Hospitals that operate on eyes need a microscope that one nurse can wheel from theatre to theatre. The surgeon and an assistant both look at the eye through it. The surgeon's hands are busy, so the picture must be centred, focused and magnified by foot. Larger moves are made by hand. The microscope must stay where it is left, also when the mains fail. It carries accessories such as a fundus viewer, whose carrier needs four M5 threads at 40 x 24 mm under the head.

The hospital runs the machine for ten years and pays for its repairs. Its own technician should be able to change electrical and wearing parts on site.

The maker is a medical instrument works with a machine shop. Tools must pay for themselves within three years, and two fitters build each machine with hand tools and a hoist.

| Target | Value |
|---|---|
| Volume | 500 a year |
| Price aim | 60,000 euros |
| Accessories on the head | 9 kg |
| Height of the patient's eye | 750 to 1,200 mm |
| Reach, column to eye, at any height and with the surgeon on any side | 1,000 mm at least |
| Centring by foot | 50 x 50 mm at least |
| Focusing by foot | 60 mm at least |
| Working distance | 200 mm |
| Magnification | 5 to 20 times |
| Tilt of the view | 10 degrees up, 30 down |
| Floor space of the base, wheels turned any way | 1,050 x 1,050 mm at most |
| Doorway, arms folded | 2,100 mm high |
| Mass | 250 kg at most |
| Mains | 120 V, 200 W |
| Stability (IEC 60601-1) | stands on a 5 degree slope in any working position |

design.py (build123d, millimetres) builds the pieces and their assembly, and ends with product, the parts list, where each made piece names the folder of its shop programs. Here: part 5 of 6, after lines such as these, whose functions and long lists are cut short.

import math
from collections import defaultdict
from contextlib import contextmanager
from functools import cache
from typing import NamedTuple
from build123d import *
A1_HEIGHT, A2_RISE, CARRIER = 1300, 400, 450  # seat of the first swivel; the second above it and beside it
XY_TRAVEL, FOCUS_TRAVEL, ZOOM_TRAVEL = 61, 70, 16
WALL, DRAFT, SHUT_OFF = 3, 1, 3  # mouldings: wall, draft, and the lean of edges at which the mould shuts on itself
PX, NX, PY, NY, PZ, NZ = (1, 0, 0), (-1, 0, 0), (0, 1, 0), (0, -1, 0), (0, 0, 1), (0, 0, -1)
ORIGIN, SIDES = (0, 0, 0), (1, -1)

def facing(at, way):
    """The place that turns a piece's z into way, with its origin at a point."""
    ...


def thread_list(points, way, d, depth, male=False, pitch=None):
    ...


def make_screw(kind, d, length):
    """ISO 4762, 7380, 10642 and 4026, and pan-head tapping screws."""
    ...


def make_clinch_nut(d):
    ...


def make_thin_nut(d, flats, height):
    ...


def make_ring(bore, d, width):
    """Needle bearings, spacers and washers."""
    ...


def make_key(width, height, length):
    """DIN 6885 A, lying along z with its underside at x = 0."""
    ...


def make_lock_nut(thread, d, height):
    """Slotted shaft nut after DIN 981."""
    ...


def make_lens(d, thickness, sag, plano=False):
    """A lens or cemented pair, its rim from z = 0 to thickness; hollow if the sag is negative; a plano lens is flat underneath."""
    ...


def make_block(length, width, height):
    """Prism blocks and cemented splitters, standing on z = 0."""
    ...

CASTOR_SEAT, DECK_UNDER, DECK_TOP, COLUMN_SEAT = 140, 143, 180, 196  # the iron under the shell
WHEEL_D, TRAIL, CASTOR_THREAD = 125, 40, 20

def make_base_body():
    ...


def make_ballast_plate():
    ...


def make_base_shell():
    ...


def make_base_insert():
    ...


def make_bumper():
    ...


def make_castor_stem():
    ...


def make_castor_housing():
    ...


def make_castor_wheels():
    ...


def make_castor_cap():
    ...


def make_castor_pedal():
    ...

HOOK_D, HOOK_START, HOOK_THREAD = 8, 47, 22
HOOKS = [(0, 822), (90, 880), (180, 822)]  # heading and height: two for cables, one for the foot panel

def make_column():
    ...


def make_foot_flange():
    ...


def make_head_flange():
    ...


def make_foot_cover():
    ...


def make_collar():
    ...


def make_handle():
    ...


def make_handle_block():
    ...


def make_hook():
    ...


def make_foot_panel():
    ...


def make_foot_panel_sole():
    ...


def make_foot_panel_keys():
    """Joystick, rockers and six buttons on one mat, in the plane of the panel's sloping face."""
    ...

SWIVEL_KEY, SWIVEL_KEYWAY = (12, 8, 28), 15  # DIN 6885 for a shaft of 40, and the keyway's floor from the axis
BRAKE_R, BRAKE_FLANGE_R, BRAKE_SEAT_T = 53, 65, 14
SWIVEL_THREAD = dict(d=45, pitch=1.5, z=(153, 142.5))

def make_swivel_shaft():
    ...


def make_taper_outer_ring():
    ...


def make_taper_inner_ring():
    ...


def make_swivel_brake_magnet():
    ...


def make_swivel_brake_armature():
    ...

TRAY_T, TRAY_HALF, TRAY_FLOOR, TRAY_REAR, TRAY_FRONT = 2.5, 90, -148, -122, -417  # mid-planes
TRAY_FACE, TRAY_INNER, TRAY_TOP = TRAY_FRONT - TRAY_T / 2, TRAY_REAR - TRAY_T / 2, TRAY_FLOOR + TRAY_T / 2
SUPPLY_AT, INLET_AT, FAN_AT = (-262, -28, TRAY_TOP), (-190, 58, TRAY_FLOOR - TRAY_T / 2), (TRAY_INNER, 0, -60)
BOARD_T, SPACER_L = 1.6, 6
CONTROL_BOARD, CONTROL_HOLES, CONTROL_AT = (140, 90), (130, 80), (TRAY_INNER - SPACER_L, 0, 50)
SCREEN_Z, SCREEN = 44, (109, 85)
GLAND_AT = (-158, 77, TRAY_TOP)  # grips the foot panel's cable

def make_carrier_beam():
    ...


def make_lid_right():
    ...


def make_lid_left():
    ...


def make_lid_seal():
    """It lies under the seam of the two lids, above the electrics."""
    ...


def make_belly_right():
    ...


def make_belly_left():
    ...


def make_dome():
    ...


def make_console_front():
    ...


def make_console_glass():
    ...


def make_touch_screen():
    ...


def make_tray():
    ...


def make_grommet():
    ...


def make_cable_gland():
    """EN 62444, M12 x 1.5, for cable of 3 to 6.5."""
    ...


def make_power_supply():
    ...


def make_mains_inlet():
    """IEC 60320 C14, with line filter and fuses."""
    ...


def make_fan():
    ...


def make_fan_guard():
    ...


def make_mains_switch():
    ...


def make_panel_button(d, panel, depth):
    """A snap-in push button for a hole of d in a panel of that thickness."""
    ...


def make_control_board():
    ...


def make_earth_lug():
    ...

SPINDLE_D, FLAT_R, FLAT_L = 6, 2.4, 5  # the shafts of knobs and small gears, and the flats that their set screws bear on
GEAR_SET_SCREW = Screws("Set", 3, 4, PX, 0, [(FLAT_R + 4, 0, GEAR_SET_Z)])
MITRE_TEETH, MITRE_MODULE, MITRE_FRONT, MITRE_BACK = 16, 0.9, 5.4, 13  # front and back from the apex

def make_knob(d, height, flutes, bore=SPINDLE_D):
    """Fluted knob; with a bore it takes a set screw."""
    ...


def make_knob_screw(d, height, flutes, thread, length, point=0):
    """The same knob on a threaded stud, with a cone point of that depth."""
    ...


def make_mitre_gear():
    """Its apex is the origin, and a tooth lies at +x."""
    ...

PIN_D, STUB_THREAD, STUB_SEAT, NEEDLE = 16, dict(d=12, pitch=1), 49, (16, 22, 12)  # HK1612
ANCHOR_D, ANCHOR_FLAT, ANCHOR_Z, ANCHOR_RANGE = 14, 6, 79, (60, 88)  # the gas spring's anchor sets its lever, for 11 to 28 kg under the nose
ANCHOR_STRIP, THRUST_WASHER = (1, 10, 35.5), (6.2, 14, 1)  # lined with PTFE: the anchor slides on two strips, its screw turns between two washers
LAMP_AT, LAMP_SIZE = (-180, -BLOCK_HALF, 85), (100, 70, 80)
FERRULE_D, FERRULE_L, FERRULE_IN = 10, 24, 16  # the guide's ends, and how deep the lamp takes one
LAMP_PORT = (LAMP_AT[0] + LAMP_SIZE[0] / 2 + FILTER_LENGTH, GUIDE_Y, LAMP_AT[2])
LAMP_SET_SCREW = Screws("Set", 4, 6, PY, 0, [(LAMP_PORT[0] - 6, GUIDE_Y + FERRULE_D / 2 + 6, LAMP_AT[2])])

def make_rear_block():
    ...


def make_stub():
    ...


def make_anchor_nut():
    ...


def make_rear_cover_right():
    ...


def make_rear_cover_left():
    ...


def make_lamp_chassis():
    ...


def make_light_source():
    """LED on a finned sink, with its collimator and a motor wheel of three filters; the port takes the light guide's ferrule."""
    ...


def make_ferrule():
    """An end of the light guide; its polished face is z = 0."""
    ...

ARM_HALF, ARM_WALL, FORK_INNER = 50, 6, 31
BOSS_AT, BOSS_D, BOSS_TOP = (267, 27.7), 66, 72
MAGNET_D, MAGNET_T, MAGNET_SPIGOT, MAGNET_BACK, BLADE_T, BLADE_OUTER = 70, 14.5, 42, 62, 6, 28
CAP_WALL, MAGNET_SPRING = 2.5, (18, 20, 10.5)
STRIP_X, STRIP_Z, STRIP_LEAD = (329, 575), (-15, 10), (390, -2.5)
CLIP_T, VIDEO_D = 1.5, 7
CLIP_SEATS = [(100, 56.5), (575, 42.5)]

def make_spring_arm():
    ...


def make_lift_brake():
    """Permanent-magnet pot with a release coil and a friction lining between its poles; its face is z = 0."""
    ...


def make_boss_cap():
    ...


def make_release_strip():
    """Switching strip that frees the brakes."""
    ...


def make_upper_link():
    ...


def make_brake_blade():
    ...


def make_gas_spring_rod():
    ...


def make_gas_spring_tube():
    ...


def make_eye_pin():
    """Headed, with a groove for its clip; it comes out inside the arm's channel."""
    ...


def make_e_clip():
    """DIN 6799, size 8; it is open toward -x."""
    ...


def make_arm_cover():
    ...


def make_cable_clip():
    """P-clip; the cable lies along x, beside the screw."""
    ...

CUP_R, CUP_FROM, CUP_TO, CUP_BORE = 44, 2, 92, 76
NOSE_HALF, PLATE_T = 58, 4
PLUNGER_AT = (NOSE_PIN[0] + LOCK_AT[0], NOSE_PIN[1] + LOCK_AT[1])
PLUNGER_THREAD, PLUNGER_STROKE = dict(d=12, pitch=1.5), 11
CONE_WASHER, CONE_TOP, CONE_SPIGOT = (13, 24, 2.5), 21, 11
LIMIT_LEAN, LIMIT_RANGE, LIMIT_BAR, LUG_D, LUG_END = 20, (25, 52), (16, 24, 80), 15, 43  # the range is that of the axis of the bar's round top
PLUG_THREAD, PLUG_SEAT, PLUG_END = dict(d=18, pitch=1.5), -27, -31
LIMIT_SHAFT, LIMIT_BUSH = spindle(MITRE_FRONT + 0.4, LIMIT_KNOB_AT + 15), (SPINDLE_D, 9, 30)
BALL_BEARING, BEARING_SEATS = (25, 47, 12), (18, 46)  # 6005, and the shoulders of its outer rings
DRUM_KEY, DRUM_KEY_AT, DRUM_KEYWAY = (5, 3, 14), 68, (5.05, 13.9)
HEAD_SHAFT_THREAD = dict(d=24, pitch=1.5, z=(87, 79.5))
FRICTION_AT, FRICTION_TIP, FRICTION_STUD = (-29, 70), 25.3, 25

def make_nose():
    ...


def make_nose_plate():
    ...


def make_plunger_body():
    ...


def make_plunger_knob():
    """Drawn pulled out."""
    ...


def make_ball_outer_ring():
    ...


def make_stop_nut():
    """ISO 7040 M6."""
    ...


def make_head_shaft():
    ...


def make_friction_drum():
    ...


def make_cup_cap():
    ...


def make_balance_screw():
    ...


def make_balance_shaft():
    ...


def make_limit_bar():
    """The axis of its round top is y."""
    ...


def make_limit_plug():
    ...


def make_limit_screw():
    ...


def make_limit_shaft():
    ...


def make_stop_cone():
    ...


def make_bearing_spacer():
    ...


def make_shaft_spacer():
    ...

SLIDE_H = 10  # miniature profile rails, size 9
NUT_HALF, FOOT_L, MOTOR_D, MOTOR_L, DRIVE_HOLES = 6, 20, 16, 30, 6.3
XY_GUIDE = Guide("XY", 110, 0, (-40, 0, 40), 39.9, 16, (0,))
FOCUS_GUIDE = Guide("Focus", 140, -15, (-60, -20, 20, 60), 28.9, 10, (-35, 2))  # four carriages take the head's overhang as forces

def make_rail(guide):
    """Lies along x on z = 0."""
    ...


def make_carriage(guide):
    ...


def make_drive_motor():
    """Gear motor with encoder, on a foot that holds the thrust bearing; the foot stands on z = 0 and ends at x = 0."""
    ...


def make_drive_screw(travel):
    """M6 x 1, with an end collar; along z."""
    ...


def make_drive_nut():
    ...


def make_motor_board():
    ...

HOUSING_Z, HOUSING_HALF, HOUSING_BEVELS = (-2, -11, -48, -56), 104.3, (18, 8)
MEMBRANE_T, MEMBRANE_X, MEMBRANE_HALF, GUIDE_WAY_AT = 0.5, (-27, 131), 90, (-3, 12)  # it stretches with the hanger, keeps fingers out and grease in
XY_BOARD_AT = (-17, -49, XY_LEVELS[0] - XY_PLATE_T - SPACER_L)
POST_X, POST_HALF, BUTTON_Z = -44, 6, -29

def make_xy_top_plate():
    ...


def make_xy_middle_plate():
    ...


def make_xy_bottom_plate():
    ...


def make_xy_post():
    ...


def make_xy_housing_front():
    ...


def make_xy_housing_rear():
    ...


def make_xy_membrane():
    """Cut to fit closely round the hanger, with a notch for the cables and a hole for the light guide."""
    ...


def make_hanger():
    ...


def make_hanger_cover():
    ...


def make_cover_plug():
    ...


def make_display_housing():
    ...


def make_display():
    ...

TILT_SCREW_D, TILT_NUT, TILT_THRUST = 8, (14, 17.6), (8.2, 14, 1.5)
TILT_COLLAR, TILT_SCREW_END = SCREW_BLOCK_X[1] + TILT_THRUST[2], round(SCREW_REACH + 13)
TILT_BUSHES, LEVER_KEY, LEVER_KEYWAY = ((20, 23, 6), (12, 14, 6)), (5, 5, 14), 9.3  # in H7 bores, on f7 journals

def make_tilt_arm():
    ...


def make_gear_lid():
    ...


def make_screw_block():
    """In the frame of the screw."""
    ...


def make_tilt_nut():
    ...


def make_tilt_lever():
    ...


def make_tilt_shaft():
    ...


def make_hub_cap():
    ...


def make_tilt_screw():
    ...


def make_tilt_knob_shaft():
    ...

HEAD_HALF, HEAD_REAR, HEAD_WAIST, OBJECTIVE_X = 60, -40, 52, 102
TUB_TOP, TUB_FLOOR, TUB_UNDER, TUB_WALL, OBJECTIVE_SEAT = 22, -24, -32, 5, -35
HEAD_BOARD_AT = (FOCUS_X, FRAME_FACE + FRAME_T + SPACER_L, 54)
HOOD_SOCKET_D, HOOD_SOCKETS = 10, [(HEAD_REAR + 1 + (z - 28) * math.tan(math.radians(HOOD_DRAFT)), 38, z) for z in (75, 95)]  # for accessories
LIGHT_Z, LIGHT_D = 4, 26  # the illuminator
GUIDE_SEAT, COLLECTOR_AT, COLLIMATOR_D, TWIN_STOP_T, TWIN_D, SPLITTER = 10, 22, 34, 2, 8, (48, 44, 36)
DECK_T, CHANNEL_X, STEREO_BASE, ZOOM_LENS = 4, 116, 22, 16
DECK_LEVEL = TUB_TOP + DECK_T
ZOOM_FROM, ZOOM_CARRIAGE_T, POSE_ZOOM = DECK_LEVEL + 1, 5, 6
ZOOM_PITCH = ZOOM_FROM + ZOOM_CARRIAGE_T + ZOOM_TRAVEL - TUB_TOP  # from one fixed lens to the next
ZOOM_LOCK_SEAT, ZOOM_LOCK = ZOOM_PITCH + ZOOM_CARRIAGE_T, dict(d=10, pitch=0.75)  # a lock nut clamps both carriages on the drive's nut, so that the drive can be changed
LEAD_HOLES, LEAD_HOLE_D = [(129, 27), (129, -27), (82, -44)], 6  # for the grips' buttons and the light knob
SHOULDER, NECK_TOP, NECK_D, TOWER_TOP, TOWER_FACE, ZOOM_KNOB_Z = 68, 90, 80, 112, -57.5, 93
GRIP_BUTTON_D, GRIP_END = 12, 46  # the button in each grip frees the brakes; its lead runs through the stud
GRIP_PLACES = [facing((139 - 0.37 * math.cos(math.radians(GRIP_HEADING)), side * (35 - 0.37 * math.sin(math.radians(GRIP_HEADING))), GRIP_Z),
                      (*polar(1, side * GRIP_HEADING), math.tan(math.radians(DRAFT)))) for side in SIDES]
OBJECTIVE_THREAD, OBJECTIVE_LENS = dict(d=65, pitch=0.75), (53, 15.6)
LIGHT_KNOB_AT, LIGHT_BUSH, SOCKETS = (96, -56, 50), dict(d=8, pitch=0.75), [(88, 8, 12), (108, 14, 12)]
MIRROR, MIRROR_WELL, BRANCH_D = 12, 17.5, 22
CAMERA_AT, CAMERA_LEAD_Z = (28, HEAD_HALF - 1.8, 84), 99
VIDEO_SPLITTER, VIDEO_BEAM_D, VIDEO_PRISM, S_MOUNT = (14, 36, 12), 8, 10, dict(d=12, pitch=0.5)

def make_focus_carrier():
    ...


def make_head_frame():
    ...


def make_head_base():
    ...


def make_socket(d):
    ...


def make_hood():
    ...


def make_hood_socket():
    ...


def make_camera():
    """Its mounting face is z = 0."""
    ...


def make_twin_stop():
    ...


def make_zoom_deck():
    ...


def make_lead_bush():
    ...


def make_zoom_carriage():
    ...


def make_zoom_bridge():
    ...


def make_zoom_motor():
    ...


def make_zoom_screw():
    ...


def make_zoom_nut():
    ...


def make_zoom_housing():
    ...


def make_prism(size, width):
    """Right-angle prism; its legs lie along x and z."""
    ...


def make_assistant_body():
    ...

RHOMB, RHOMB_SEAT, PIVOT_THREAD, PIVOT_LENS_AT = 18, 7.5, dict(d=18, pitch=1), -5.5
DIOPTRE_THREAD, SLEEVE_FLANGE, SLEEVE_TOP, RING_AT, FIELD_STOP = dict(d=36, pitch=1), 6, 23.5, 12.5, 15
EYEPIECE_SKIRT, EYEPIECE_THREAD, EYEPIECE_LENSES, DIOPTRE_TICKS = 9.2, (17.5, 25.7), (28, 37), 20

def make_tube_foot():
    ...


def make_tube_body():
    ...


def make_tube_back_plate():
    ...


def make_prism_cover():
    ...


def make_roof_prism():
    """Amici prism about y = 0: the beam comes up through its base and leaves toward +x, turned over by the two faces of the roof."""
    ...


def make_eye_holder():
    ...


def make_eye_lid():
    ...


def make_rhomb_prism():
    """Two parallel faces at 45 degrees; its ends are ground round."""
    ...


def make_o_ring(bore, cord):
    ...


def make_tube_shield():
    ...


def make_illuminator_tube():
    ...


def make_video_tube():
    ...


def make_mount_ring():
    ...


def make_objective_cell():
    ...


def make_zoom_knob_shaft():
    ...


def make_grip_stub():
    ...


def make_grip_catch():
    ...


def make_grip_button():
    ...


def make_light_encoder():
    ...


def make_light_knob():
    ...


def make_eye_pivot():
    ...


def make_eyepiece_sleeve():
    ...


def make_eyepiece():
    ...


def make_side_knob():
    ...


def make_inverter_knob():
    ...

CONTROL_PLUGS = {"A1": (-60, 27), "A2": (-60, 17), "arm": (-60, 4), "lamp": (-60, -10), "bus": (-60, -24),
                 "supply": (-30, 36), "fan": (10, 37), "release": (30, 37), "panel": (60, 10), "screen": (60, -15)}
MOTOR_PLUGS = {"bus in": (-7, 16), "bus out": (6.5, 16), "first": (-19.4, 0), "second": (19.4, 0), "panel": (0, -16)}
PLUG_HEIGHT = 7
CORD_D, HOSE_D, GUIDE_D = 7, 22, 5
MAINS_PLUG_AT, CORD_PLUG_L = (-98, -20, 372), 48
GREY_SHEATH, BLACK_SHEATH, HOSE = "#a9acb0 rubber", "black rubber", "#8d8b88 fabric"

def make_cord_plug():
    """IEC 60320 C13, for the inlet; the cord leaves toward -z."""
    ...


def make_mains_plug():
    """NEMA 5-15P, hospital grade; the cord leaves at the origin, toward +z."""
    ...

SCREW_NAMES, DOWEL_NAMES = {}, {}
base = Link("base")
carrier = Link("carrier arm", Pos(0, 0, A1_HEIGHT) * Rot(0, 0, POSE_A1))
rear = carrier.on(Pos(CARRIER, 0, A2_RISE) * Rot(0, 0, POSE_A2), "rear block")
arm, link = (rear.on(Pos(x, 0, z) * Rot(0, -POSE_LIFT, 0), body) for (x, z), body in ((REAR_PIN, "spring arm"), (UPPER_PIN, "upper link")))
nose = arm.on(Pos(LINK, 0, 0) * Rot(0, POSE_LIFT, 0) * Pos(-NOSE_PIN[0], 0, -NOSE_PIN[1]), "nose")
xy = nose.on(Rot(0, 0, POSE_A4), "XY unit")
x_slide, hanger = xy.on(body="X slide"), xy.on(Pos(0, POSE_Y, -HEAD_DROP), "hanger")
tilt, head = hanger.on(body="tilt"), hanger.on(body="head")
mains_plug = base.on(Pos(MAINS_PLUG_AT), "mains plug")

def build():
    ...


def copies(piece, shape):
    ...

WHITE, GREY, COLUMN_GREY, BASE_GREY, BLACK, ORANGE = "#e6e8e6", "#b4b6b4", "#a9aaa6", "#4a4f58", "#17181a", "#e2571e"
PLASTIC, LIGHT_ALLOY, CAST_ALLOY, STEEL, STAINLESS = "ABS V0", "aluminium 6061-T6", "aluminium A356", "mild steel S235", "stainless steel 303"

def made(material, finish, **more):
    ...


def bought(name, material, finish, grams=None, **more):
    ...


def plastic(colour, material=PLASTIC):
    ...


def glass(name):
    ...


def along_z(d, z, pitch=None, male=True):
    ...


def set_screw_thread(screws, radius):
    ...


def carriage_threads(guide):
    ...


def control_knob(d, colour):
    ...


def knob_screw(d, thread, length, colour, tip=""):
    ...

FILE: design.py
def piece_list():
    castor, panel = "twin-wheel castor 125 mm with total lock, stem M12, 110 kg", "foot control panel, 14 functions, 5 V"
    taper, brake = "taper roller bearing 32010", "permanent-magnet brake 24 V 24 W, 60 N m, bore 40"
    spring, plunger = "gas spring 20/40, stroke 300, 4500 N, with clevises and charging valve", "index plunger M12 x 1.5, hardened pin 6, stroke 11, with rest position"
    rail, long_rail = "miniature profile rail 9 x 110 with a long carriage", "miniature profile rail 9 x 140 with two short carriages"
    drive = "lead screw drive M6 x 1 with 24 V 10 W gear motor 19:1, encoder and Hall limit sensors"
    zoom = "lead screw drive M6 x 1 with 24 V 3 W gear motor 16:1, encoder, Hall limit sensors and long nut with an M10 x 0.75 end"
    encoder = "rotary encoder 5 V with detents, bush M8 x 0.75 and a 14 mm knob"
    pieces = {
        "Base body": made("cast iron", "dark grey paint"),
        "Ballast plate": made(STEEL, "dark grey paint"),
        "Base shell": plastic(BASE_GREY),
        "Base insert": plastic(BASE_GREY),
        "Bumper": made("TPE", "#3c4048 rubber"),
        "Castor stem": bought(castor, "steel", "zinc steel", 120, threads=along_z(12, (CASTOR_SEAT + CASTOR_THREAD, CASTOR_SEAT))),
        "Castor housing": bought(castor, "PA6", "#c9cac6 plastic", 330),
        "Castor pedal": bought(castor, "PA6", "#55585c plastic", 20),
        "Castor wheels": bought(castor, "TPU", "#55585c rubber", 480),
        "Castor cap": bought(castor, "PA6", "#c9cac6 plastic", 25),
        "Column": made(STEEL, f"{COLUMN_GREY} paint"),
        "Foot flange": made(STEEL, f"{COLUMN_GREY} paint"),
        "Head flange": made(STEEL, f"{COLUMN_GREY} paint"),
        "Foot cover": made("ABS", f"{BASE_GREY} plastic"),
        "Collar": made(LIGHT_ALLOY, f"{COLUMN_GREY} paint"),
        "Handle": made(STEEL, f"{BLACK} paint"),
        "Handle block": made(STEEL, f"{BLACK} paint"),
        "Hook": made("stainless steel 304", "stainless steel", threads=thread_list([(HOOK_START, 0, 0)], NX, HOOK_D, HOOK_THREAD, True)),
        "Hook nut": {"bought": "ISO4035 M8"},
        "Foot panel": bought(panel, "aluminium", "#9a9da0 paint", 2200),
        "Foot panel sole": bought(panel, "rubber", "#2c2f34 rubber", 400),
        "Foot panel keys": bought(panel, "rubber", "#3a3d42 rubber", 300),
        "Swivel shaft": made("steel C45", "steel", threads=along_z(**SWIVEL_THREAD)),
        "Taper outer ring": bought(f"cup of a {taper}", "bearing steel", "steel", 130),
        "Taper inner ring": bought(f"cone and rollers of a {taper}", "bearing steel", "steel", 240),
        "Swivel nut": bought("self-locking shaft nut KM9 M45 x 1.5", "steel", "steel", threads=along_z(45, (0, 10), 1.5, False)),
        "Swivel key": bought("parallel key DIN 6885 A 12 x 8 x 28", "steel", "steel"),
        "Swivel brake magnet": bought(brake, "steel", "zinc steel", 1020),
        "Swivel brake armature": bought(brake, "steel", "blackened steel", 620, threads=thread_list([(-28, 0, 189)], NX, 5, 8)),
        "Carrier beam": made(CAST_ALLOY, "aluminium"),
        "Tray": made("steel DC01", "zinc steel"),
        "Clinch nut M3": {"bought": "CLINCH M3"},
        "Clinch nut M4": {"bought": "CLINCH M4"},
        "Clinch nut M5": {"bought": "CLINCH M5"},
        "Grommet": bought("rubber grommet 30 x 24 for a 2.5 mm panel", "rubber", "black rubber"),
        "Thin nut": bought("thin lock nut M12 x 1.5, 15 across flats", "brass", "nickel", threads=along_z(12, (0, 3), 1.5, False)),
        "Power supply": bought("medical power supply 120 V to 24 V, 200 W, enclosed", "aluminium", "aluminium", 720, threads=thread_list([(x, y, 0) for x in (-75, 75) for y in (-25, 25)], NZ, 4, 5)),
        "Mains inlet": bought("IEC 60320 C14 inlet 250 V 6 A with line filter and two fuses", "PA6", "black plastic", 60),
        "Cable gland": bought("cable gland M12 x 1.5", "PA6", "grey plastic", 5, threads=thread_list([ORIGIN], PZ, 12, 8, True, 1.5)),
        "Cord plug": bought("IEC 60320 C13 connector of the mains cord", "PVC", "#a9acb0 plastic", 30),
        "Mains plug": bought("hospital-grade plug of the mains cord", "PC", "#c4c7c8 plastic", 60),
        "Earth lug": bought("ring terminal M4 for the earth wire", "copper", "tin"),
        "Fan": bought("fan 80 x 25, 24 V 2 W", "PBT", "black plastic", 85),
        "Fan guard": bought("finger guard for an 80 mm fan", "PA6", "black plastic"),
        "Board spacer": bought("spacer sleeve 3.2 x 6 x 6", "PA6", "white plastic"),
        "Control board": made("FR4", "green"),
        "Motor board": made("FR4", "green"),
        "Mains switch": bought("two-pole rocker switch with breaker, 250 V 6 A", "PA6", "black plastic", 20),
        "Release button": bought("push button 16 mm, 24 V 2 A", "PA6", f"{ORANGE} plastic", 8),
        "Touch screen": bought("touch screen module 5.7 inch, 24 V 6 W", "glass", "#2b3138 plastic", 300),
        "Console front": plastic(WHITE),
        "Console glass": made("acrylic", "#0c0c0e plastic"),
        "Belly left": plastic(GREY),
        "Belly right": plastic(GREY),
        "Lid left": plastic(WHITE),
        "Lid right": plastic(WHITE),
        "Lid seal": bought("self-adhesive sealing strip 12 x 3, EPDM sponge", "foam", "black rubber"),
        "Dome": plastic(WHITE),
        "Rear block": made(CAST_ALLOY, "aluminium"),
        "Stub": made("alloy steel 42CrMo4", "steel", threads=along_z(**STUB_THREAD, z=(MITRE_BACK + 0.1, 26.4))),
        "Needle bearing": bought("needle bearing HK1612", "bearing steel", "steel", 12),
        "Mitre gear": bought("hardened mitre gear, module 0.9, 16 teeth, bore 6", "steel", "blackened steel", threads=set_screw_thread(GEAR_SET_SCREW, 6.4)),
        "Balance screw": made("steel C45", "steel", threads=along_z(8, (97, 49)) + along_z(6, (7, 19))),
        "Anchor nut": made("phosphor bronze", "bronze", threads=thread_list([(ANCHOR_D / 2, 0, 0)], PX, 8, ANCHOR_D)),
        "Anchor strip": bought("steel slide strip lined with PTFE, 1 x 10 x 35.5", "steel", "steel"),
        "Thrust washer": bought("thrust washer lined with PTFE, 6 x 14 x 1", "steel", "steel"),
        "Stop nut": {"bought": "ISO7040 M6"},
        "Balance shaft": made(STAINLESS, "stainless steel"),
        "Balance knob": control_knob(38, BLACK),
        "Gas spring rod": bought(spring, "steel", "chrome", 880),
        "Gas spring tube": bought(spring, "steel", "black paint", 1150),
        "Eye pin": bought("clevis pin 10 x 25 with head and groove", "steel", "zinc steel"),
        "Eye clip": {"bought": "DIN6799 8"},
        "Upper link": made(LIGHT_ALLOY, "aluminium"),
        "Brake blade": made("steel DC01", "zinc steel"),
        "Spring arm": made(CAST_ALLOY, f"{GREY} paint"),
        "Lift brake": bought("permanent-magnet brake pot 70 mm with friction lining and release coil 24 V 12 W, 1500 N", "steel", "zinc steel", 560),
        "Brake spring": bought("compression spring, wire 1, outer 20, 3 coils, free length 18", "spring steel", "steel", 2),
        "Boss cap": plastic(GREY),
        "Release strip": bought("switching strip 246 x 25, self-adhesive, 24 V 2 A", "rubber EPDM", f"{BLACK} rubber", 30),
        "Arm cover": plastic(WHITE),
        "Cable clip": bought("nylon P-clip for a 7 mm cable", "PA6", "black plastic"),
        "Lamp chassis": made("aluminium 5052-H32", "aluminium"),
        "Light source": bought("LED light source 24 V 45 W with driver, filter wheel and thermal cut-out", "aluminium", "black paint", 900,
                               threads=thread_list([(x, 0, z) for x in (-40, 40) for z in (-30, 30)], NY, 4, 7) + thread_list([LAMP_SET_SCREW.points(-1)[0] - Vector(LAMP_AT)], PY, 4, 7)),
        "Guide ferrule": bought("ferrule 10 x 24 of the 5 mm fibre light guide", "stainless steel", "stainless steel"),
        "Rear cover left": plastic(WHITE),
        "Rear cover right": plastic(WHITE),
        "Nose": made(CAST_ALLOY, "#cfd1cf paint"),
        "Nose plate": made(LIGHT_ALLOY, f"{WHITE} paint", threads=thread_list([(PLUNGER_AT[0], -NOSE_HALF, PLUNGER_AT[1])], PY, depth=PLATE_T, **PLUNGER_THREAD)),
        "Plunger body": bought(plunger, "steel", "stainless steel", 14, threads=along_z(**PLUNGER_THREAD, z=(-10, 0))),
        "Plunger knob": bought(plunger, "PA6", f"{ORANGE} plastic", 12),
        "Stop cone": made(LIGHT_ALLOY, f"{WHITE} paint", threads=along_z(**PLUNGER_THREAD, z=(-CONE_SPIGOT, -2.4))),
        "Cone washer": {"bought": "ISO7089 M12"},
        "Limit bar": made("alloy steel 42CrMo4", "steel", threads=thread_list([(0, 0, LIMIT_BAR[0] / 2)], PZ, 8, LIMIT_BAR[1])),
        "Limit screw": made("alloy steel 42CrMo4", "steel", threads=along_z(8, (58, 4)) + along_z(6, (-40, -29))),
        "Limit plug": made("brass C360", "brass", threads=along_z(**PLUG_THREAD, z=(-MITRE_BACK, PLUG_SEAT + 2.4))),
        "Limit bush": bought("sintered bush 6 x 9 x 30", "bronze", "bronze"),
        "Limit shaft": made(STAINLESS, "stainless steel"),
        "Limit knob": control_knob(20, ORANGE),
        "Ball outer ring": {"bought": "BEARING 6005"},
        "Ball inner ring": {"bought": "BEARING 6005"},
        "Head shaft": made(STAINLESS, "stainless steel", threads=along_z(**HEAD_SHAFT_THREAD)),
        "Shaft spacer": made(LIGHT_ALLOY, "aluminium"),
        "Bearing spacer": made(LIGHT_ALLOY, "aluminium"),
        "Drum key": bought("parallel key DIN 6885 low, 5 x 3 x 14", "steel", "steel"),
        "Friction drum": made("steel C45", "steel"),
        "Head nut": bought("self-locking shaft nut M24 x 1.5", "steel", "steel", threads=along_z(24, (0, 7), 1.5, False)),
        "Cup cap": made(LIGHT_ALLOY, "#cfd1cf paint"),
        "Friction knob": knob_screw(42, 8, FRICTION_STUD, BLACK, " and brass tip"),
        "XY top plate": made(LIGHT_ALLOY, "aluminium"),
        "XY middle plate": made(LIGHT_ALLOY, "aluminium"),
        "XY bottom plate": made(LIGHT_ALLOY, "aluminium"),
        "XY post": made(LIGHT_ALLOY, "aluminium"),
        "XY rail": bought(rail, "stainless steel", "steel", 42),
        "XY carriage": bought(rail, "stainless steel", "steel", 26, threads=carriage_threads(XY_GUIDE)),
        "Focus rail": bought(long_rail, "stainless steel", "steel", 53),
        "Focus carriage": bought(long_rail, "stainless steel", "steel", 16, threads=carriage_threads(FOCUS_GUIDE)),
        "Drive motor": bought(drive, "steel", "black paint", 60),
        "XY screw": bought(drive, "stainless steel", "steel", 18),
        "Focus screw": bought(drive, "stainless steel", "steel", 20),
        "Drive nut": bought(drive, "bronze", "bronze", 14, threads=thread_list([(0, side * DRIVE_HOLES, SLIDE_H) for side in SIDES], PZ, 3, 6)),
        "XY housing front": plastic(WHITE),
        "XY housing rear": plastic(WHITE),
        "XY membrane": made("rubber CR", "#d9dbd9 rubber"),
        "Centring button": bought("push button 12 mm, 24 V 0.1 A", "PA6", f"{BLACK} plastic", 3),
        "Hanger": made(CAST_ALLOY, f"{WHITE} paint"),
        "Hanger cover": made("aluminium 5052-H32", f"{WHITE} paint"),
        "Cover plug": bought("ribbed cover plug, cap 16, for a hole of 12", "LDPE", f"{WHITE} plastic"),
        "Display": bought("LCD module 54 x 24, 5 V", "glass", "#1d2320 plastic", 25),
        "Display housing": plastic(WHITE),
        "Tilt arm": made(CAST_ALLOY, f"{WHITE} paint"),
        "Tilt bush large": bought("wrapped bush 20 x 23 x 6", "bronze", "bronze"),
        "Tilt bush small": bought("wrapped bush 12 x 14 x 6", "bronze", "bronze"),
        "Tilt knob shaft": made(STAINLESS, "stainless steel"),
        "Tilt knob": control_knob(52, BLACK),
        "Screw block": made("brass C360", "brass"),
        "Tilt screw": made("alloy steel 42CrMo4", "steel", threads=along_z(TILT_SCREW_D, (TILT_SCREW_END, TILT_COLLAR + 4.2))),
        "Tilt thrust washer": bought("thrust washer lined with PTFE, 8 x 14 x 1.5", "steel", "steel"),
        "Tilt nut": made("phosphor bronze", "bronze", threads=thread_list([(TILT_NUT[0] / 2, 0, 0)], PX, TILT_SCREW_D, TILT_NUT[0])),
        "Tilt lever": made("aluminium 7075-T6", "aluminium"),
        "Lever key": bought("parallel key DIN 6885 A 5 x 5 x 14", "steel", "steel"),
        "Gear lid": made(LIGHT_ALLOY, f"{WHITE} paint"),
        "Tilt shaft": made(STAINLESS, "stainless steel"),
        "Tilt washer": bought("large washer ISO 7093 M6", "steel", "zinc steel"),
        "Hub cap": made(LIGHT_ALLOY, f"{WHITE} paint"),
        "Focus carrier": made(LIGHT_ALLOY, "aluminium"),
        "Head frame": made(LIGHT_ALLOY, "aluminium"),
        "Head base": made(CAST_ALLOY, f"{WHITE} paint"),
        "Illuminator tube": made(LIGHT_ALLOY, "aluminium"),
        "Collector": glass("aspheric condenser lens 22 mm, f 20"),
        "Twin stop": made("stainless steel 304", "stainless steel"),
        "Collimator": glass("plano-convex lens 34 mm, f 140"),
        "Surround lens": glass("plano-convex lens 8 mm, f 50"),
        "Beam splitter": glass("cemented prism block 48 x 44 x 36 with two splitting faces, for the light and for the assistant"),
        "Mount ring": made(LIGHT_ALLOY, "#b9bbbb paint", threads=along_z(**OBJECTIVE_THREAD, z=(-8, -3.5), male=False)),
        "Objective cell": made(LIGHT_ALLOY, "black anodised", threads=along_z(**OBJECTIVE_THREAD, z=(4.5, 1.2))),
        "Objective": glass("apochromat 53 mm, f 200"),
        "Socket 8": bought("round socket M8 x 1, 3 poles", "PA6", "black plastic", threads=along_z(8, (-9, 0), 1)),
        "Socket 14": bought("round socket M14 x 1, 8 poles", "PA6", "black plastic", threads=along_z(14, (-9, 0), 1)),
        "Zoom deck": made(LIGHT_ALLOY, f"{WHITE} paint"),
        "Lead bush": bought("snap bushing for a hole of 6 in a panel of 4, bore 4", "PA6", "black plastic"),
        "Zoom end lens": glass("achromat 16 mm, f 55.46"),
        "Zoom moving lens": glass("negative achromat 16 mm, f -15.06"),
        "Zoom middle lens": glass("achromat 16 mm, f 18.16"),
        "Zoom motor": bought(zoom, "steel", "black paint", 45, threads=thread_list([(x, 0, 0) for x in (-10, 10)], PZ, 3, 5)),
        "Zoom screw": bought(zoom, "stainless steel", "steel", 15),
        "Zoom nut": bought(zoom, "bronze", "bronze", 12, threads=along_z(**ZOOM_LOCK, z=(ZOOM_LOCK_SEAT + 3, ZOOM_LOCK_SEAT - 2))),
        "Zoom lock nut": bought("thin lock nut M10 x 0.75, 14 across flats", "brass", "nickel", threads=along_z(**ZOOM_LOCK, z=(0, 2.5), male=False)),
        "Zoom carriage": made(LIGHT_ALLOY, "black anodised"),
        "Zoom spacer": bought("spacer sleeve 10.2 x 12 x 21", "aluminium", "aluminium"),
        "Zoom bridge": made(LIGHT_ALLOY, "black anodised"),
        "Bridge sleeve": bought("spacer sleeve 3.2 x 6 x 22", "aluminium", "aluminium"),
        "Zoom housing": made(CAST_ALLOY, f"{WHITE} paint"),
        "Knob bush": bought("sintered bush 6 x 9 x 9", "bronze", "bronze"),
        "Zoom knob shaft": made(STAINLESS, "stainless steel"),
        "Zoom knob": control_knob(44, "#6a6c70"),
        "Light encoder": bought(encoder, "steel", "nickel", 4, threads=along_z(**LIGHT_BUSH, z=(-8, 0))),
        "Light knob": bought(encoder, "PA6", f"{BLACK} plastic", 3),
        "Grip stub": made(LIGHT_ALLOY, "black anodised", threads=along_z(8, (-10, -2))),
        "Grip button": bought("sealed push button 12 mm, 24 V 0.1 A", "PA6", f"{BLACK} plastic", 3),
        "Grip catch": bought("smooth spring ball plunger 4 x 5", STAINLESS, "stainless steel"),
        "Hood": plastic(WHITE),
        "Hood socket": bought("snap-in round socket 10 mm, 4 poles", "PA6", "#8a8578 plastic", 3),
        "Camera": bought("HD camera head 24 V 3 W, S-mount", "aluminium", "#d5d6d4 paint", 160, threads=thread_list([(x, 14, 0) for x in (-12, 12)], NZ, 3, 7) + along_z(**S_MOUNT, z=(0, 6), male=False)),
        "Video splitter": glass("cemented prism block 14 x 36 x 12, with a splitting face over one channel"),
        "Video prism": glass("right-angle prism 10 mm"),
        "Video lens": glass("achromat 8 mm, f 45"),
        "Video tube": made(LIGHT_ALLOY, "black anodised", threads=along_z(**S_MOUNT, z=(5, 1.2))),
        "Assistant body": made(CAST_ALLOY, f"{WHITE} paint"),
        "Assistant prism": glass("mirror prism 12 mm"),
        "Assistant knob": knob_screw(20, 6, 8, BLACK),
        "Tube body": made(LIGHT_ALLOY, f"{WHITE} paint"),
        "Tube foot": made(LIGHT_ALLOY, "black anodised"),
        "Tube lens": glass("achromat 16 mm, f 113.5"),
        "Roof prism": glass("Amici roof prism, 90 degrees, for a beam of 14"),
        "Prism cover": plastic(WHITE),
        "Eye holder": made(LIGHT_ALLOY, f"{WHITE} paint"),
        "Pivot O-ring": {"bought": "ORING 20x1"},
        "Eye pivot": made("brass C360", "brass", threads=along_z(**PIVOT_THREAD, z=(-7, -1.6))),
        "Pivot lens": glass("negative achromat 15 mm, f -120"),
        "Rhomb prism": glass("rhomboid prism 18 mm, offset 28"),
        "Eye lid": made("aluminium 5052-H32", f"{WHITE} paint"),
        "Eyepiece sleeve": made(LIGHT_ALLOY, "black anodised", threads=along_z(**DIOPTRE_THREAD, z=(SLEEVE_TOP, 15.8))),
        "Dioptre O-ring": {"bought": "ORING 36x1"},
        "Eyepiece": made(LIGHT_ALLOY, "black anodised", threads=along_z(**DIOPTRE_THREAD, z=EYEPIECE_THREAD, male=False)),
        "Field lens": glass("achromat 24 mm, f 35"),
        "Eye lens": glass("achromat 26 mm, f 35"),
        "Side knob": made(LIGHT_ALLOY, "black anodised", threads=along_z(5, (-9, -1.5))),
        "Tube shield": made("aluminium 5052-H32", f"{WHITE} paint"),
        "Tube back plate": made("aluminium 5052-H32", f"{WHITE} paint"),
        "Inverter knob": made(LIGHT_ALLOY, "#33353a paint", threads=along_z(12, (-8, -2), 1)),
    }
    for name, entry in pieces.items():
        if "bought" not in entry:
            entry["folder"] = name.lower().replace(" ", "_")
    return pieces | {name: {"bought": size} for name, size in SCREW_NAMES.items()} | {name: bought(size, "bearing steel", "steel") for name, size in DOWEL_NAMES.items()}


# ================================================================== cables
def run(link, *points):
    return [(link, point) for point in points]

def cable(d, finish, *runs):
    """It passes each point on the way from the one before to the next."""
    route = [stop for part in runs for stop in part]
    points = [Vector(link.at(*point)) for link, point in route]
    legs = [(b - a).normalized() for a, b in zip(points, points[1:])]
    ways = [(a + b).normalized() for a, b in zip(legs[:1] + legs, legs + legs[-1:])]
    return {"d": d, "finish": finish, "through": [[link.body, list(at), [round(v, 4) for v in way]] for (link, _), at, way in zip(route, points, ways)]}


def plug(board, at, rise=9):
    """Out of a socket."""
    return run(board, (*at, BOARD_T + PLUG_HEIGHT), (*at, BOARD_T + PLUG_HEIGHT + rise))


def coil(side, turns, width, drop):
    """Loops that hang on one of the two cable hooks."""
    top, points = HOOKS[0][1] + HOOK_D, []
    for k in range(turns):
        x, swing, low = side * (74 + 7 * k), side * width * (k % 3 - 0.6) / 2, top - drop + 14 * (k % 4)
        points += [(x, -22, top - 22), (x, 0, top), (x, 22, top - 22), (x + swing + side * 30, 36, low + 100), (x + swing + side * 12, 4, low), (x + swing / 2 - side * 4, -52, low + 100)]
    return run(base, *points)


def along_arm(y, z):
    """From the rear block's window, beside the upper link, to the hose."""
    return run(rear, (2, 0.8 * y, 78 + z / 2), (16, 1.35 * y, 92 + z), (46, 1.4 * y, 118 + z)) + run(link, (60, 1.05 * y, z), (130, 1.2 * y, z + 6), (185, 1.4 * y, z + 14), (350, 1.4 * y, z + 14), (440, 1.1 * y, z + 6), (580, y, z + 6), (622, 0.65 * y, 25), (652, 0.15 * y, 28))


HOSE_WAY = [(-139, 0, 192), (-92, 0, 216), (-49, 0, 242), (-11, 0, 253), (17, 0, 232), (17, 0, 187), (3, 0, 130), (0, 0, 100)]
HANGER_WAY = [(22, 0, 354), (32, 0, 334), (26, 0, 311), (0, 0, 293), (-50, 0, 262), (-85, 0, 241), (-115, 0, 221), (-122, 0, 196)]
HEAD_HOSE_WAY = [(-130, 0, 150), (-140, 0, 100), (-130, 0, 45)]


def beside(points, y):
    return [(x, y, z) for x, _, z in points]


def cables():
    control = lambda name: plug(carrier.on(facing(CONTROL_AT, NX)), CONTROL_PLUGS[name])
    xy_board = lambda name: plug(xy.on(facing(XY_BOARD_AT, NZ)), MOTOR_PLUGS[name], 5)
    head_board = lambda name: plug(head.on(Location(Plane(HEAD_BOARD_AT, PZ, PY))), MOTOR_PLUGS[name])
    out = lambda name, y, z: control(name) + run(carrier, (-162, y + 3, z + 16), (-146, y, z), (-122, y, z), (-92, y, z + 4))
    to_a2 = lambda y, z: run(carrier, (-20, y - 6, z + 40), (150, y + 6, z + 115), (300, y + 10, z + 160), (385, y / 2.4, z + 160), (432, y / 12 + 2, 175 + z / 2))
    up_a2 = lambda x, y: run(carrier, (CARRIER + x - 3, y, 200), (CARRIER + x, y, 225)) + run(rear, (x, -y, -60), (x, -y, 20), (x, -y, 50))
    down_a4 = lambda y: run(link, (668, y / 2, 31)) + run(nose, *beside(HOSE_WAY, y)) + run(xy, (0, y, 60), (0, y, -16))
    into_ferrule = run(head, (-104, 0, 11), (-72, 0, LIGHT_Z), (HEAD_REAR + 1 + GUIDE_SEAT - FERRULE_L, 0, LIGHT_Z))
    to_panel = lambda y: run(head, (40, y, 16), (14, y / 4, 20), (-8, 7, 30)) + head_board("panel")[::-1]
    lead_x, lead_z = STRIP_LEAD
    to_strip = lambda side: along_arm(side * 27, 4)[:4] + run(arm, (68, side * 24, 62), (106, side * 25, 40), (136, side * 33, 14), (170, side * 36, -8), (230, side * 36, -18), (310, side * 36, -18), (lead_x - 16, side * 30, lead_z - 4), (lead_x, side * 41, lead_z), (lead_x, side * ARM_HALF, lead_z))
    return [
        # mains
        cable(CORD_D, GREY_SHEATH, run(carrier.on(Pos(INLET_AT)), (0, 0, -CORD_PLUG_L), (0, 0, -CORD_PLUG_L - 20), (45, 25, -120)),
              run(base, (20, 82, 1030), (66, 30, 980), (72, -22, 900), (68, -30, 796), (56, -52, 573), (30, -68, 481), (-8, -72, 462), (-49, -64, 492), (-66, -48, 569), (-72, -40, 700)),
              coil(-1, 5, 60, 290), run(base, (-109, -22, 808), (-109, 0, 830), (-116, 14, 800), (-104, -16, 600), (*MAINS_PLUG_AT[:2], 420)), run(mains_plug, ORIGIN, (0, 0, -25))),
        cable(5, BLACK_SHEATH, run(carrier, (-196, 58, -107), (-196, 58, -95), (-240, 40, -78), (-340, -30, -82), (-374, -42, -100), (-386.5, -42, -115.4))),
        cable(5, BLACK_SHEATH, run(carrier, (-386.5, -58, -115.4), (-374, -58, -100), (-330, -62, -92), (-200, -62, -98), (-166, -62, -112), (-163, -62, -128.7))),
        cable(3, "green and yellow rubber", run(carrier, (-184, 58, -107), (-184, 58, -97), (-166, 50, -96), (-158, 36, -120), (-151, 34, -141), (-150, 41, -144.7))),
        cable(3, "green and yellow rubber", run(carrier, (-150, 41, -144.7), (-150, 33, -140), (-148, 33, -116), (-158, 16, -108), (-163, 6, -128.7))),
        # 24 V in the carrier arm
        cable(5, "#b0281e rubber", run(carrier, (-163, -30, -128.7), (-163, -30, -110), (-172, -30, -40), (-166, -30, 4)), control("supply")[::-1]),
        cable(3, BLACK_SHEATH, control("fan"), run(carrier, (-154, 10, 0), (-140, 10, -12), (-136, 10, -20))),
        cable(3, BLACK_SHEATH, control("release"), run(carrier, (-200, 44, -20), (-340, 52, -84), (-372, 52, -104), (-386.5, 52, -115.4))),
        cable(5, BLACK_SHEATH, control("screen"), run(carrier, (-280, 30, 50), (-390, 0, SCREEN_Z), (TRAY_FACE, 0, SCREEN_Z))),
        cable(5, BLACK_SHEATH, control("panel"), run(carrier, (-162, 72, 10), *((*GLAND_AT[:2], z) for z in (-100, -125, -160, -180)), (-140, 90, -290)),
              run(base, (-40, 130, 950), (40, 84, 925), (104, 40, 872), (112, -16, 858), (84, -30, 825)), coil(1, 4, 16, 220), run(base, (104, -24, 760), (124, 10, 790), (128, 60, 826), (122, 100, 856), (114, 112, 838))),
        cable(4, BLACK_SHEATH, out("A1", -68, -8), run(carrier, (-52, -70, 70), (-16, -78, 150), (0, -68, 170), (0, -BRAKE_R, 170))),
        cable(4, BLACK_SHEATH, out("A2", -74, -12), run(carrier, (-20, -80, 40), (150, -66, 130), (300, -62, 205), (410, -74, 226), (CARRIER - 4, -68, 230), (CARRIER, -BRAKE_R, 230))),
        # through A2 to the lamp, the lift's brakes and the release strips
        cable(5, BLACK_SHEATH, out("lamp", -62, -14), to_a2(-62, -6), up_a2(-5, -4), run(rear, (-4, 22, 72), (-24, 42, 66), (-62, 52, 82), (-94, 46, 112), (-116, 35, 117), (-130, 34, 117))),
        cable(3, BLACK_SHEATH, run(rear, (-200, 30, 125), (-200, 30, 133), (-228, 30, 146), (-254, 30, 138), (-256, 30, 125))),
        cable(4, BLACK_SHEATH, out("arm", -72, -20), to_a2(-72, 0), up_a2(3, -4), to_strip(1)),
        cable(4, BLACK_SHEATH, out("arm", -68, -15), to_a2(-67, 6), up_a2(0, 0), to_strip(-1)),
        *(cable(1, BLACK_SHEATH, run(arm, (lead_x, side * 43.2, lead_z), (330, side * 43.2, 20), (BOSS_AT[0] + MAGNET_D / 2, side * 40, BOSS_AT[1]))) for side in SIDES),  # flat leads on the wall
        # bus and light guide to the head
        cable(5, BLACK_SHEATH, out("bus", -64, -21), to_a2(-62, 2), up_a2(0, 6), along_arm(-25, -5), down_a4(-4), run(xy, (-4, -8, -32), (-16, -30, -44), (-26, -58, -46)), xy_board("bus in")[::-1]),
        cable(GUIDE_D, BLACK_SHEATH, run(rear.on(Pos(LAMP_PORT)), (FERRULE_L - FERRULE_IN, 0, 0), (30, 0, 0)), run(rear, (-30, 36, 88), (14, 38, 100)), along_arm(25, -5)[2:], down_a4(4),
              run(xy, (-1, 6, -34), (*GUIDE_WAY_AT, HOUSING_Z[3])), run(hanger, (-3, -3, 325), (-4, 0, 303), (-16, 3, 284), *beside(HANGER_WAY[4:], 4), *HEAD_HOSE_WAY), into_ferrule),
        cable(HOSE_D, HOSE, run(link, (668, 0, 31)), run(nose, *HOSE_WAY, (0, 0, CUP_TO - 4))),
        cable(16, HOSE, run(hanger, *HANGER_WAY[-3:], *HEAD_HOSE_WAY), into_ferrule),
        cable(5, BLACK_SHEATH, xy_board("bus out"), run(xy, (-8, -48, -46), (-2, -20, -42), (8, 2, -38)), run(hanger, *beside(HANGER_WAY, -4), *HEAD_HOSE_WAY),
              run(head, (-100, 16, 12), (-65, 30, LIGHT_Z), (-30, 30, LIGHT_Z), (0, 30, 24), (14, 20, 46)), head_board("bus in")[::-1]),
        cable(3, BLACK_SHEATH, xy_board("first"), run(xy, (-40, -30, -44), (-30, 10, -44), (-40, 46, -32), (-34, 64, -20), (-20.5, 66, -19))),
        cable(3, BLACK_SHEATH, xy_board("second"), run(xy, (6, -66, -43), (12, -86, -36)), run(x_slide, (44, -82, -35), (58, -80, -35))),
        cable(3, BLACK_SHEATH, xy_board("panel"), run(xy, (-8, -60, -42), (10, -80, -24), (60, -82, -18), (108, -68, -19), (127, -30, -20), (127, -4, -26), (133.3, 0, BUTTON_Z))),
        cable(3, BLACK_SHEATH, xy_board("panel"), run(xy, (-12, -10, -44), (8, 20, -44)), run(hanger, (26, 10, 352), (27, 10, 342), (24, 26, 339), (34, 33, 338), (50, 33, 334), (57, 32, 314), (70, 34, 299), (92, 34, 298), (98, 28.5, 298))),
        cable(3, BLACK_SHEATH, head_board("second"), run(head, (-2, 4, 96), (-2, -12, 114), (-2, -28, 116))),
        cable(3, BLACK_SHEATH, head_board("first"), run(head, (20, 0, 26), (40, -24, 12), (76, -34, 0), (92, -38, -2))),
        cable(3, BLACK_SHEATH, head_board("panel"), run(head, (-8, 6, 30), (36, -18, 16), (70, -32, 12), (85, -41, 12), (SOCKETS[0][0], -49.7, SOCKETS[0][2]))),
        cable(3, BLACK_SHEATH, head_board("panel"), run(head, (-8, 8, 30), (16, -6, 22), (40, -18, 14), (76, -26, 10), (100, -26, 10), (112, -36, 11), (SOCKETS[1][0] + 3, -49.7, SOCKETS[1][2]))),
        *(cable(3, BLACK_SHEATH, run(head.on(place), *((0, 0, z) for z in (GRIP_END - 13, 10, -6, -11))), run(head, (x, y, 38), (x, y, DECK_LEVEL + 2), (x, y, TUB_TOP - 2), (x - 4, y, 14), (110, 0.97 * y, 17), (70, 0.97 * y, 17)), to_panel(0.8 * y)) for place, (x, y) in zip(GRIP_PLACES, LEAD_HOLES)),
        cable(3, BLACK_SHEATH, run(head, (LIGHT_KNOB_AT[0], TOWER_FACE + 5.8, LIGHT_KNOB_AT[2]), (90, -47, 46), (*LEAD_HOLES[2], 36), (*LEAD_HOLES[2], DECK_LEVEL + 2), (*LEAD_HOLES[2], TUB_TOP - 2), (78, -41, 15), (66, -34, 16)), to_panel(-22)),
        cable(3, BLACK_SHEATH, head_board("bus out"), run(head, (18, 20, 84), (CAMERA_AT[0], 46, CAMERA_LEAD_Z), (*CAMERA_AT[:2], CAMERA_LEAD_Z))),
        *(cable(3, BLACK_SHEATH, head_board("bus out"), run(head, (2, 18, z - 8), (-14, y, z), (x + 9, y, z))) for x, y, z in HOOD_SOCKETS),
        # the camera's video cable runs outside, to a monitor in the theatre
        cable(VIDEO_D, BLACK_SHEATH, run(head, (-2, 90.2, 94), (-25, 88, 96), (-66, 50, 110)), run(hanger, (-104, 22, 150), (-114, 32, 182), (-88, 42, 212)),
              run(xy, (0, 76, -149), (50, 92, -116), (72, 110, -88), (87, 119, -38), (90, 106, 8)), run(nose, (-62, 104, 26), (-10, 84, 50), (8, 46, 96), (9, 16, 137), (1, 20, 186), (-46, 24, 204), (-134, 16, 199)),
              run(link, (640, -4, 47), *((x, -11, z + VIDEO_D / 2 + CLIP_T) for x, z in (CLIP_SEATS[1], (340, 52), CLIP_SEATS[0], (84, CLIP_SEATS[0][1]))), (62, -44, 64)),
              run(rear, (74, -76, 170), (-40, -74, 150), (-130, -78, 70), (-130, -84, -80)), run(carrier, (430, 124, 133), (380, 120, 9)),
              run(base, (297, 20, 1176), (180, 30, 1039), (139, 25, 920), (122, 16, 846), (120, -6, 831), (118, -20, 800), (104, -20, 660), (99, -16, 530))),
    ]


if __name__ == "__main__":
    build()
    assembly = Compound(children=[
        *copies("Base body", make_base_body()),  # Base body
        *copies("Ballast plate", make_ballast_plate()),  # Ballast plate
        *copies("Base shell", make_base_shell()),  # Base shell
        *copies("Base insert", make_base_insert()),  # Base insert
        *copies("Bumper", make_bumper()),  # Bumper
        *copies("Castor stem", make_castor_stem()),  # Castor stem
        *copies("Castor housing", make_castor_housing()),  # Castor housing
        *copies("Castor pedal", make_castor_pedal()),  # Castor pedal
        *copies("Castor wheels", make_castor_wheels()),  # Castor wheels
        *copies("Castor cap", make_castor_cap()),  # Castor cap
        *copies("Column", make_column()),  # Column
        *copies("Foot flange", make_foot_flange()),  # Foot flange
        *copies("Head flange", make_head_flange()),  # Head flange
        *copies("Foot cover", make_foot_cover()),  # Foot cover
        *copies("Collar", make_collar()),  # Collar
        *copies("Handle", make_handle()),  # Handle
        *copies("Handle block", make_handle_block()),  # Handle block
        *copies("Hook", make_hook()),  # Hook
        *copies("Hook nut", make_thin_nut(HOOK_D, 13, 4)),  # Hook nut
        *copies("Foot panel", make_foot_panel()),  # Foot panel
        *copies("Foot panel sole", make_foot_panel_sole()),  # Foot panel sole
        *copies("Foot panel keys", make_foot_panel_keys()),  # Foot panel keys
        *copies("Swivel shaft", make_swivel_shaft()),  # Swivel shaft
        *copies("Taper outer ring", make_taper_outer_ring()),  # Taper outer ring
        *copies("Taper inner ring", make_taper_inner_ring()),  # Taper inner ring
        *copies("Swivel nut", make_lock_nut(45, 65, 10)),  # Swivel nut
        *copies("Swivel key", make_key(*SWIVEL_KEY)),  # Swivel key
        *copies("Swivel brake magnet", make_swivel_brake_magnet()),  # Swivel brake magnet
        *copies("Swivel brake armature", make_swivel_brake_armature()),  # Swivel brake armature
        *copies("Carrier beam", make_carrier_beam()),  # Carrier beam
        *copies("Tray", make_tray()),  # Tray
        *copies("Clinch nut M3", make_clinch_nut(3)),  # Clinch nut M3
        *copies("Clinch nut M4", make_clinch_nut(4)),  # Clinch nut M4
        *copies("Clinch nut M5", make_clinch_nut(5)),  # Clinch nut M5
        *copies("Grommet", make_grommet()),  # Grommet
        *copies("Thin nut", make_thin_nut(12, 15, 3)),  # Thin nut
        *copies("Power supply", make_power_supply()),  # Power supply
        *copies("Mains inlet", make_mains_inlet()),  # Mains inlet
        *copies("Cable gland", make_cable_gland()),  # Cable gland
        *copies("Cord plug", make_cord_plug()),  # Cord plug
        *copies("Mains plug", make_mains_plug()),  # Mains plug
        *copies("Earth lug", make_earth_lug()),  # Earth lug
        *copies("Fan", make_fan()),  # Fan
        *copies("Fan guard", make_fan_guard()),  # Fan guard
        *copies("Board spacer", make_ring(3.2, 6, SPACER_L)),  # Board spacer
        *copies("Control board", make_control_board()),  # Control board
        *copies("Motor board", make_motor_board()),  # Motor board
        *copies("Mains switch", make_mains_switch()),  # Mains switch
        *copies("Release button", make_panel_button(16, TRAY_T, 20)),  # Release button
        *copies("Touch screen", make_touch_screen()),  # Touch screen
        *copies("Console front", make_console_front()),  # Console front
        *copies("Console glass", make_console_glass()),  # Console glass
        *copies("Belly left", make_belly_left()),  # Belly left
        *copies("Belly right", make_belly_right()),  # Belly right
        *copies("Lid left", make_lid_left()),  # Lid left
        *copies("Lid right", make_lid_right()),  # Lid right
        *copies("Lid seal", make_lid_seal()),  # Lid seal
        *copies("Dome", make_dome()),  # Dome
        *copies("Rear block", make_rear_block()),  # Rear block
        *copies("Stub", make_stub()),  # Stub
        *copies("Needle bearing", make_ring(*NEEDLE)),  # Needle bearing
        *copies("Mitre gear", make_mitre_gear()),  # Mitre gear
        *copies("Balance screw", make_balance_screw()),  # Balance screw
        *copies("Anchor nut", make_anchor_nut()),  # Anchor nut
        *copies("Anchor strip", make_block(*ANCHOR_STRIP)),  # Anchor strip
        *copies("Thrust washer", make_ring(*THRUST_WASHER)),  # Thrust washer
        *copies("Stop nut", make_stop_nut()),  # Stop nut
        *copies("Balance shaft", make_balance_shaft()),  # Balance shaft
        *copies("Balance knob", make_knob(38, 38, 14)),  # Balance knob
        *copies("Gas spring rod", make_gas_spring_rod()),  # Gas spring rod
        *copies("Gas spring tube", make_gas_spring_tube()),  # Gas spring tube
        *copies("Eye pin", make_eye_pin()),  # Eye pin
        *copies("Eye clip", make_e_clip()),  # Eye clip
        *copies("Upper link", make_upper_link()),  # Upper link
        *copies("Brake blade", make_brake_blade()),  # Brake blade
        *copies("Spring arm", make_spring_arm()),  # Spring arm
        *copies("Lift brake", make_lift_brake()),  # Lift brake
        *copies("Brake spring", make_ring(*MAGNET_SPRING)),  # Brake spring
        *copies("Boss cap", make_boss_cap()),  # Boss cap
        *copies("Release strip", make_release_strip()),  # Release strip
        *copies("Arm cover", make_arm_cover()),  # Arm cover
        *copies("Cable clip", make_cable_clip()),  # Cable clip
        *copies("Lamp chassis", make_lamp_chassis()),  # Lamp chassis
        *copies("Light source", make_light_source()),  # Light source
        *copies("Guide ferrule", make_ferrule()),  # Guide ferrule
        *copies("Rear cover left", make_rear_cover_left()),  # Rear cover left
        *copies("Rear cover right", make_rear_cover_right()),  # Rear cover right
        *copies("Nose", make_nose()),  # Nose
        *copies("Nose plate", make_nose_plate()),  # Nose plate
        *copies("Plunger body", make_plunger_body()),  # Plunger body
        *copies("Plunger knob", make_plunger_knob()),  # Plunger knob
        *copies("Stop cone", make_stop_cone()),  # Stop cone
        *copies("Cone washer", make_ring(*CONE_WASHER)),  # Cone washer
        *copies("Limit bar", make_limit_bar()),  # Limit bar
        *copies("Limit screw", make_limit_screw()),  # Limit screw
        *copies("Limit plug", make_limit_plug()),  # Limit plug
        *copies("Limit bush", make_ring(*LIMIT_BUSH)),  # Limit bush
        *copies("Limit shaft", make_limit_shaft()),  # Limit shaft
        *copies("Limit knob", make_knob(20, 22, 12)),  # Limit knob
        *copies("Ball outer ring", make_ball_outer_ring()),  # Ball outer ring
        *copies("Ball inner ring", make_ring(BALL_BEARING[0], 32, BALL_BEARING[2])),  # Ball inner ring
        *copies("Head shaft", make_head_shaft()),  # Head shaft
        *copies("Shaft spacer", make_shaft_spacer()),  # Shaft spacer
        *copies("Bearing spacer", make_bearing_spacer()),  # Bearing spacer
        *copies("Drum key", make_key(*DRUM_KEY)),  # Drum key
        *copies("Friction drum", make_friction_drum()),  # Friction drum
        *copies("Head nut", make_lock_nut(24, 38, 7)),  # Head nut
        *copies("Cup cap", make_cup_cap()),  # Cup cap
        *copies("Friction knob", make_knob_screw(42, 26, 10, 8, FRICTION_STUD, 2)),  # Friction knob
        *copies("XY top plate", make_xy_top_plate()),  # XY top plate
        *copies("XY middle plate", make_xy_middle_plate()),  # XY middle plate
        *copies("XY bottom plate", make_xy_bottom_plate()),  # XY bottom plate
        *copies("XY post", make_xy_post()),  # XY post
        *copies("XY rail", make_rail(XY_GUIDE)),  # XY rail
        *copies("XY carriage", make_carriage(XY_GUIDE)),  # XY carriage
        *copies("Focus rail", make_rail(FOCUS_GUIDE)),  # Focus rail
        *copies("Focus carriage", make_carriage(FOCUS_GUIDE)),  # Focus carriage
        *copies("Drive motor", make_drive_motor()),  # Drive motor
        *copies("XY screw", make_drive_screw(XY_TRAVEL)),  # XY screw
        *copies("Focus screw", make_drive_screw(FOCUS_TRAVEL)),  # Focus screw
        *copies("Drive nut", make_drive_nut()),  # Drive nut
        *copies("XY housing front", make_xy_housing_front()),  # XY housing front
        *copies("XY housing rear", make_xy_housing_rear()),  # XY housing rear
        *copies("XY membrane", make_xy_membrane()),  # XY membrane
        *copies("Centring button", make_panel_button(12, WALL + 0.3, 7)),  # Centring button
        *copies("Hanger", make_hanger()),  # Hanger
        *copies("Hanger cover", make_hanger_cover()),  # Hanger cover
        *copies("Cover plug", make_cover_plug()),  # Cover plug
        *copies("Display", make_display()),  # Display
        *copies("Display housing", make_display_housing()),  # Display housing
        *copies("Tilt arm", make_tilt_arm()),  # Tilt arm
        *copies("Tilt bush large", make_ring(*TILT_BUSHES[0])),  # Tilt bush large
        *copies("Tilt bush small", make_ring(*TILT_BUSHES[1])),  # Tilt bush small
        *copies("Tilt knob shaft", make_tilt_knob_shaft()),  # Tilt knob shaft
        *copies("Tilt knob", make_knob(52, 18, 12)),  # Tilt knob
        *copies("Screw block", make_screw_block()),  # Screw block
        *copies("Tilt screw", make_tilt_screw()),  # Tilt screw
        *copies("Tilt thrust washer", make_ring(*TILT_THRUST)),  # Tilt thrust washer
        *copies("Tilt nut", make_tilt_nut()),  # Tilt nut
        *copies("Tilt lever", make_tilt_lever()),  # Tilt lever
        *copies("Lever key", make_key(*LEVER_KEY)),  # Lever key
        *copies("Gear lid", make_gear_lid()),  # Gear lid
        *copies("Tilt shaft", make_tilt_shaft()),  # Tilt shaft
        *copies("Tilt washer", make_ring(6.4, 18, 1.6)),  # Tilt washer
        *copies("Hub cap", make_hub_cap()),  # Hub cap
        *copies("Focus carrier", make_focus_carrier()),  # Focus carrier
        *copies("Head frame", make_head_frame()),  # Head frame
        *copies("Head base", make_head_base()),  # Head base
        *copies("Illuminator tube", make_illuminator_tube()),  # Illuminator tube
        *copies("Collector", make_lens(22, 4, 2.5)),  # Collector
        *copies("Twin stop", make_twin_stop()),  # Twin stop
        *copies("Collimator", make_lens(COLLIMATOR_D, 2, 1.8, plano=True)),  # Collimator
        *copies("Surround lens", make_lens(TWIN_D, 1.4, 0.3, plano=True)),  # Surround lens
        *copies("Beam splitter", make_block(*SPLITTER)),  # Beam splitter
        *copies("Mount ring", make_mount_ring()),  # Mount ring
        *copies("Objective cell", make_objective_cell()),  # Objective cell
        *copies("Objective", make_lens(OBJECTIVE_LENS[0], 11.6, 2)),  # Objective
        *copies("Socket 8", make_socket(8)),  # Socket 8
        *copies("Socket 14", make_socket(14)),  # Socket 14
        *copies("Zoom deck", make_zoom_deck()),  # Zoom deck
        *copies("Lead bush", make_lead_bush()),  # Lead bush
        *copies("Zoom end lens", make_lens(ZOOM_LENS, 2, 0.5)),  # Zoom end lens
        *copies("Zoom moving lens", make_lens(ZOOM_LENS, 2, -0.6)),  # Zoom moving lens
        *copies("Zoom middle lens", make_lens(ZOOM_LENS, 2, 0.95)),  # Zoom middle lens
        *copies("Zoom motor", make_zoom_motor()),  # Zoom motor
        *copies("Zoom screw", make_zoom_screw()),  # Zoom screw
        *copies("Zoom nut", make_zoom_nut()),  # Zoom nut
        *copies("Zoom lock nut", make_thin_nut(10, 14, 2.5)),  # Zoom lock nut
        *copies("Zoom carriage", make_zoom_carriage()),  # Zoom carriage
        *copies("Zoom spacer", make_ring(10.2, 12, ZOOM_PITCH - ZOOM_CARRIAGE_T)),  # Zoom spacer
        *copies("Zoom bridge", make_zoom_bridge()),  # Zoom bridge
        *copies("Bridge sleeve", make_ring(3.2, 6, ZOOM_PITCH - DECK_T)),  # Bridge sleeve
        *copies("Zoom housing", make_zoom_housing()),  # Zoom housing
        *copies("Knob bush", make_ring(SPINDLE_D, 9, 9)),  # Knob bush
        *copies("Zoom knob shaft", make_zoom_knob_shaft()),  # Zoom knob shaft
        *copies("Zoom knob", make_knob(44, 14, 24)),  # Zoom knob
        *copies("Light encoder", make_light_encoder()),  # Light encoder
        *copies("Light knob", make_light_knob()),  # Light knob
        *copies("Grip stub", make_grip_stub()),  # Grip stub
        *copies("Grip button", make_grip_button()),  # Grip button
        *copies("Grip catch", make_grip_catch()),  # Grip catch
        *copies("Hood", make_hood()),  # Hood
        *copies("Hood socket", make_hood_socket()),  # Hood socket
        *copies("Camera", make_camera()),  # Camera
        *copies("Video splitter", make_block(*VIDEO_SPLITTER)),  # Video splitter
        *copies("Video prism", make_prism(VIDEO_PRISM, VIDEO_PRISM)),  # Video prism
        *copies("Video lens", make_lens(8, 2, 0.2)),  # Video lens
        *copies("Video tube", make_video_tube()),  # Video tube
        *copies("Assistant body", make_assistant_body()),  # Assistant body
        *copies("Assistant prism", make_prism(MIRROR, MIRROR)),  # Assistant prism
        *copies("Assistant knob", make_knob_screw(20, 22, 12, 6, 8)),  # Assistant knob
        *copies("Tube body", make_tube_body()),  # Tube body
        *copies("Tube foot", make_tube_foot()),  # Tube foot
        *copies("Tube lens", make_lens(ZOOM_LENS, 2, 0.2)),  # Tube lens
        *copies("Roof prism", make_roof_prism()),  # Roof prism
        *copies("Prism cover", make_prism_cover()),  # Prism cover
        *copies("Eye holder", make_eye_holder()),  # Eye holder
        *copies("Pivot O-ring", make_o_ring(20, 1)),  # Pivot O-ring
        *copies("Eye pivot", make_eye_pivot()),  # Eye pivot
        *copies("Pivot lens", make_lens(15, 2, -0.2)),  # Pivot lens
        *copies("Rhomb prism", make_rhomb_prism()),  # Rhomb prism
        *copies("Eye lid", make_eye_lid()),  # Eye lid
        *copies("Eyepiece sleeve", make_eyepiece_sleeve()),  # Eyepiece sleeve
        *copies("Dioptre O-ring", make_o_ring(36, 1)),  # Dioptre O-ring
        *copies("Eyepiece", make_eyepiece()),  # Eyepiece
        *copies("Field lens", make_lens(24, 4, 1.5)),  # Field lens
        *copies("Eye lens", make_lens(26, 5, 2)),  # Eye lens
        *copies("Side knob", make_side_knob()),  # Side knob
        *copies("Tube shield", make_tube_shield()),  # Tube shield
        *copies("Tube back plate", make_tube_back_plate()),  # Tube back plate
        *copies("Inverter knob", make_inverter_knob()),  # Inverter knob
        *copies("Button screw M3x6", make_screw("Button", 3, 6)),  # Button screw M3x6
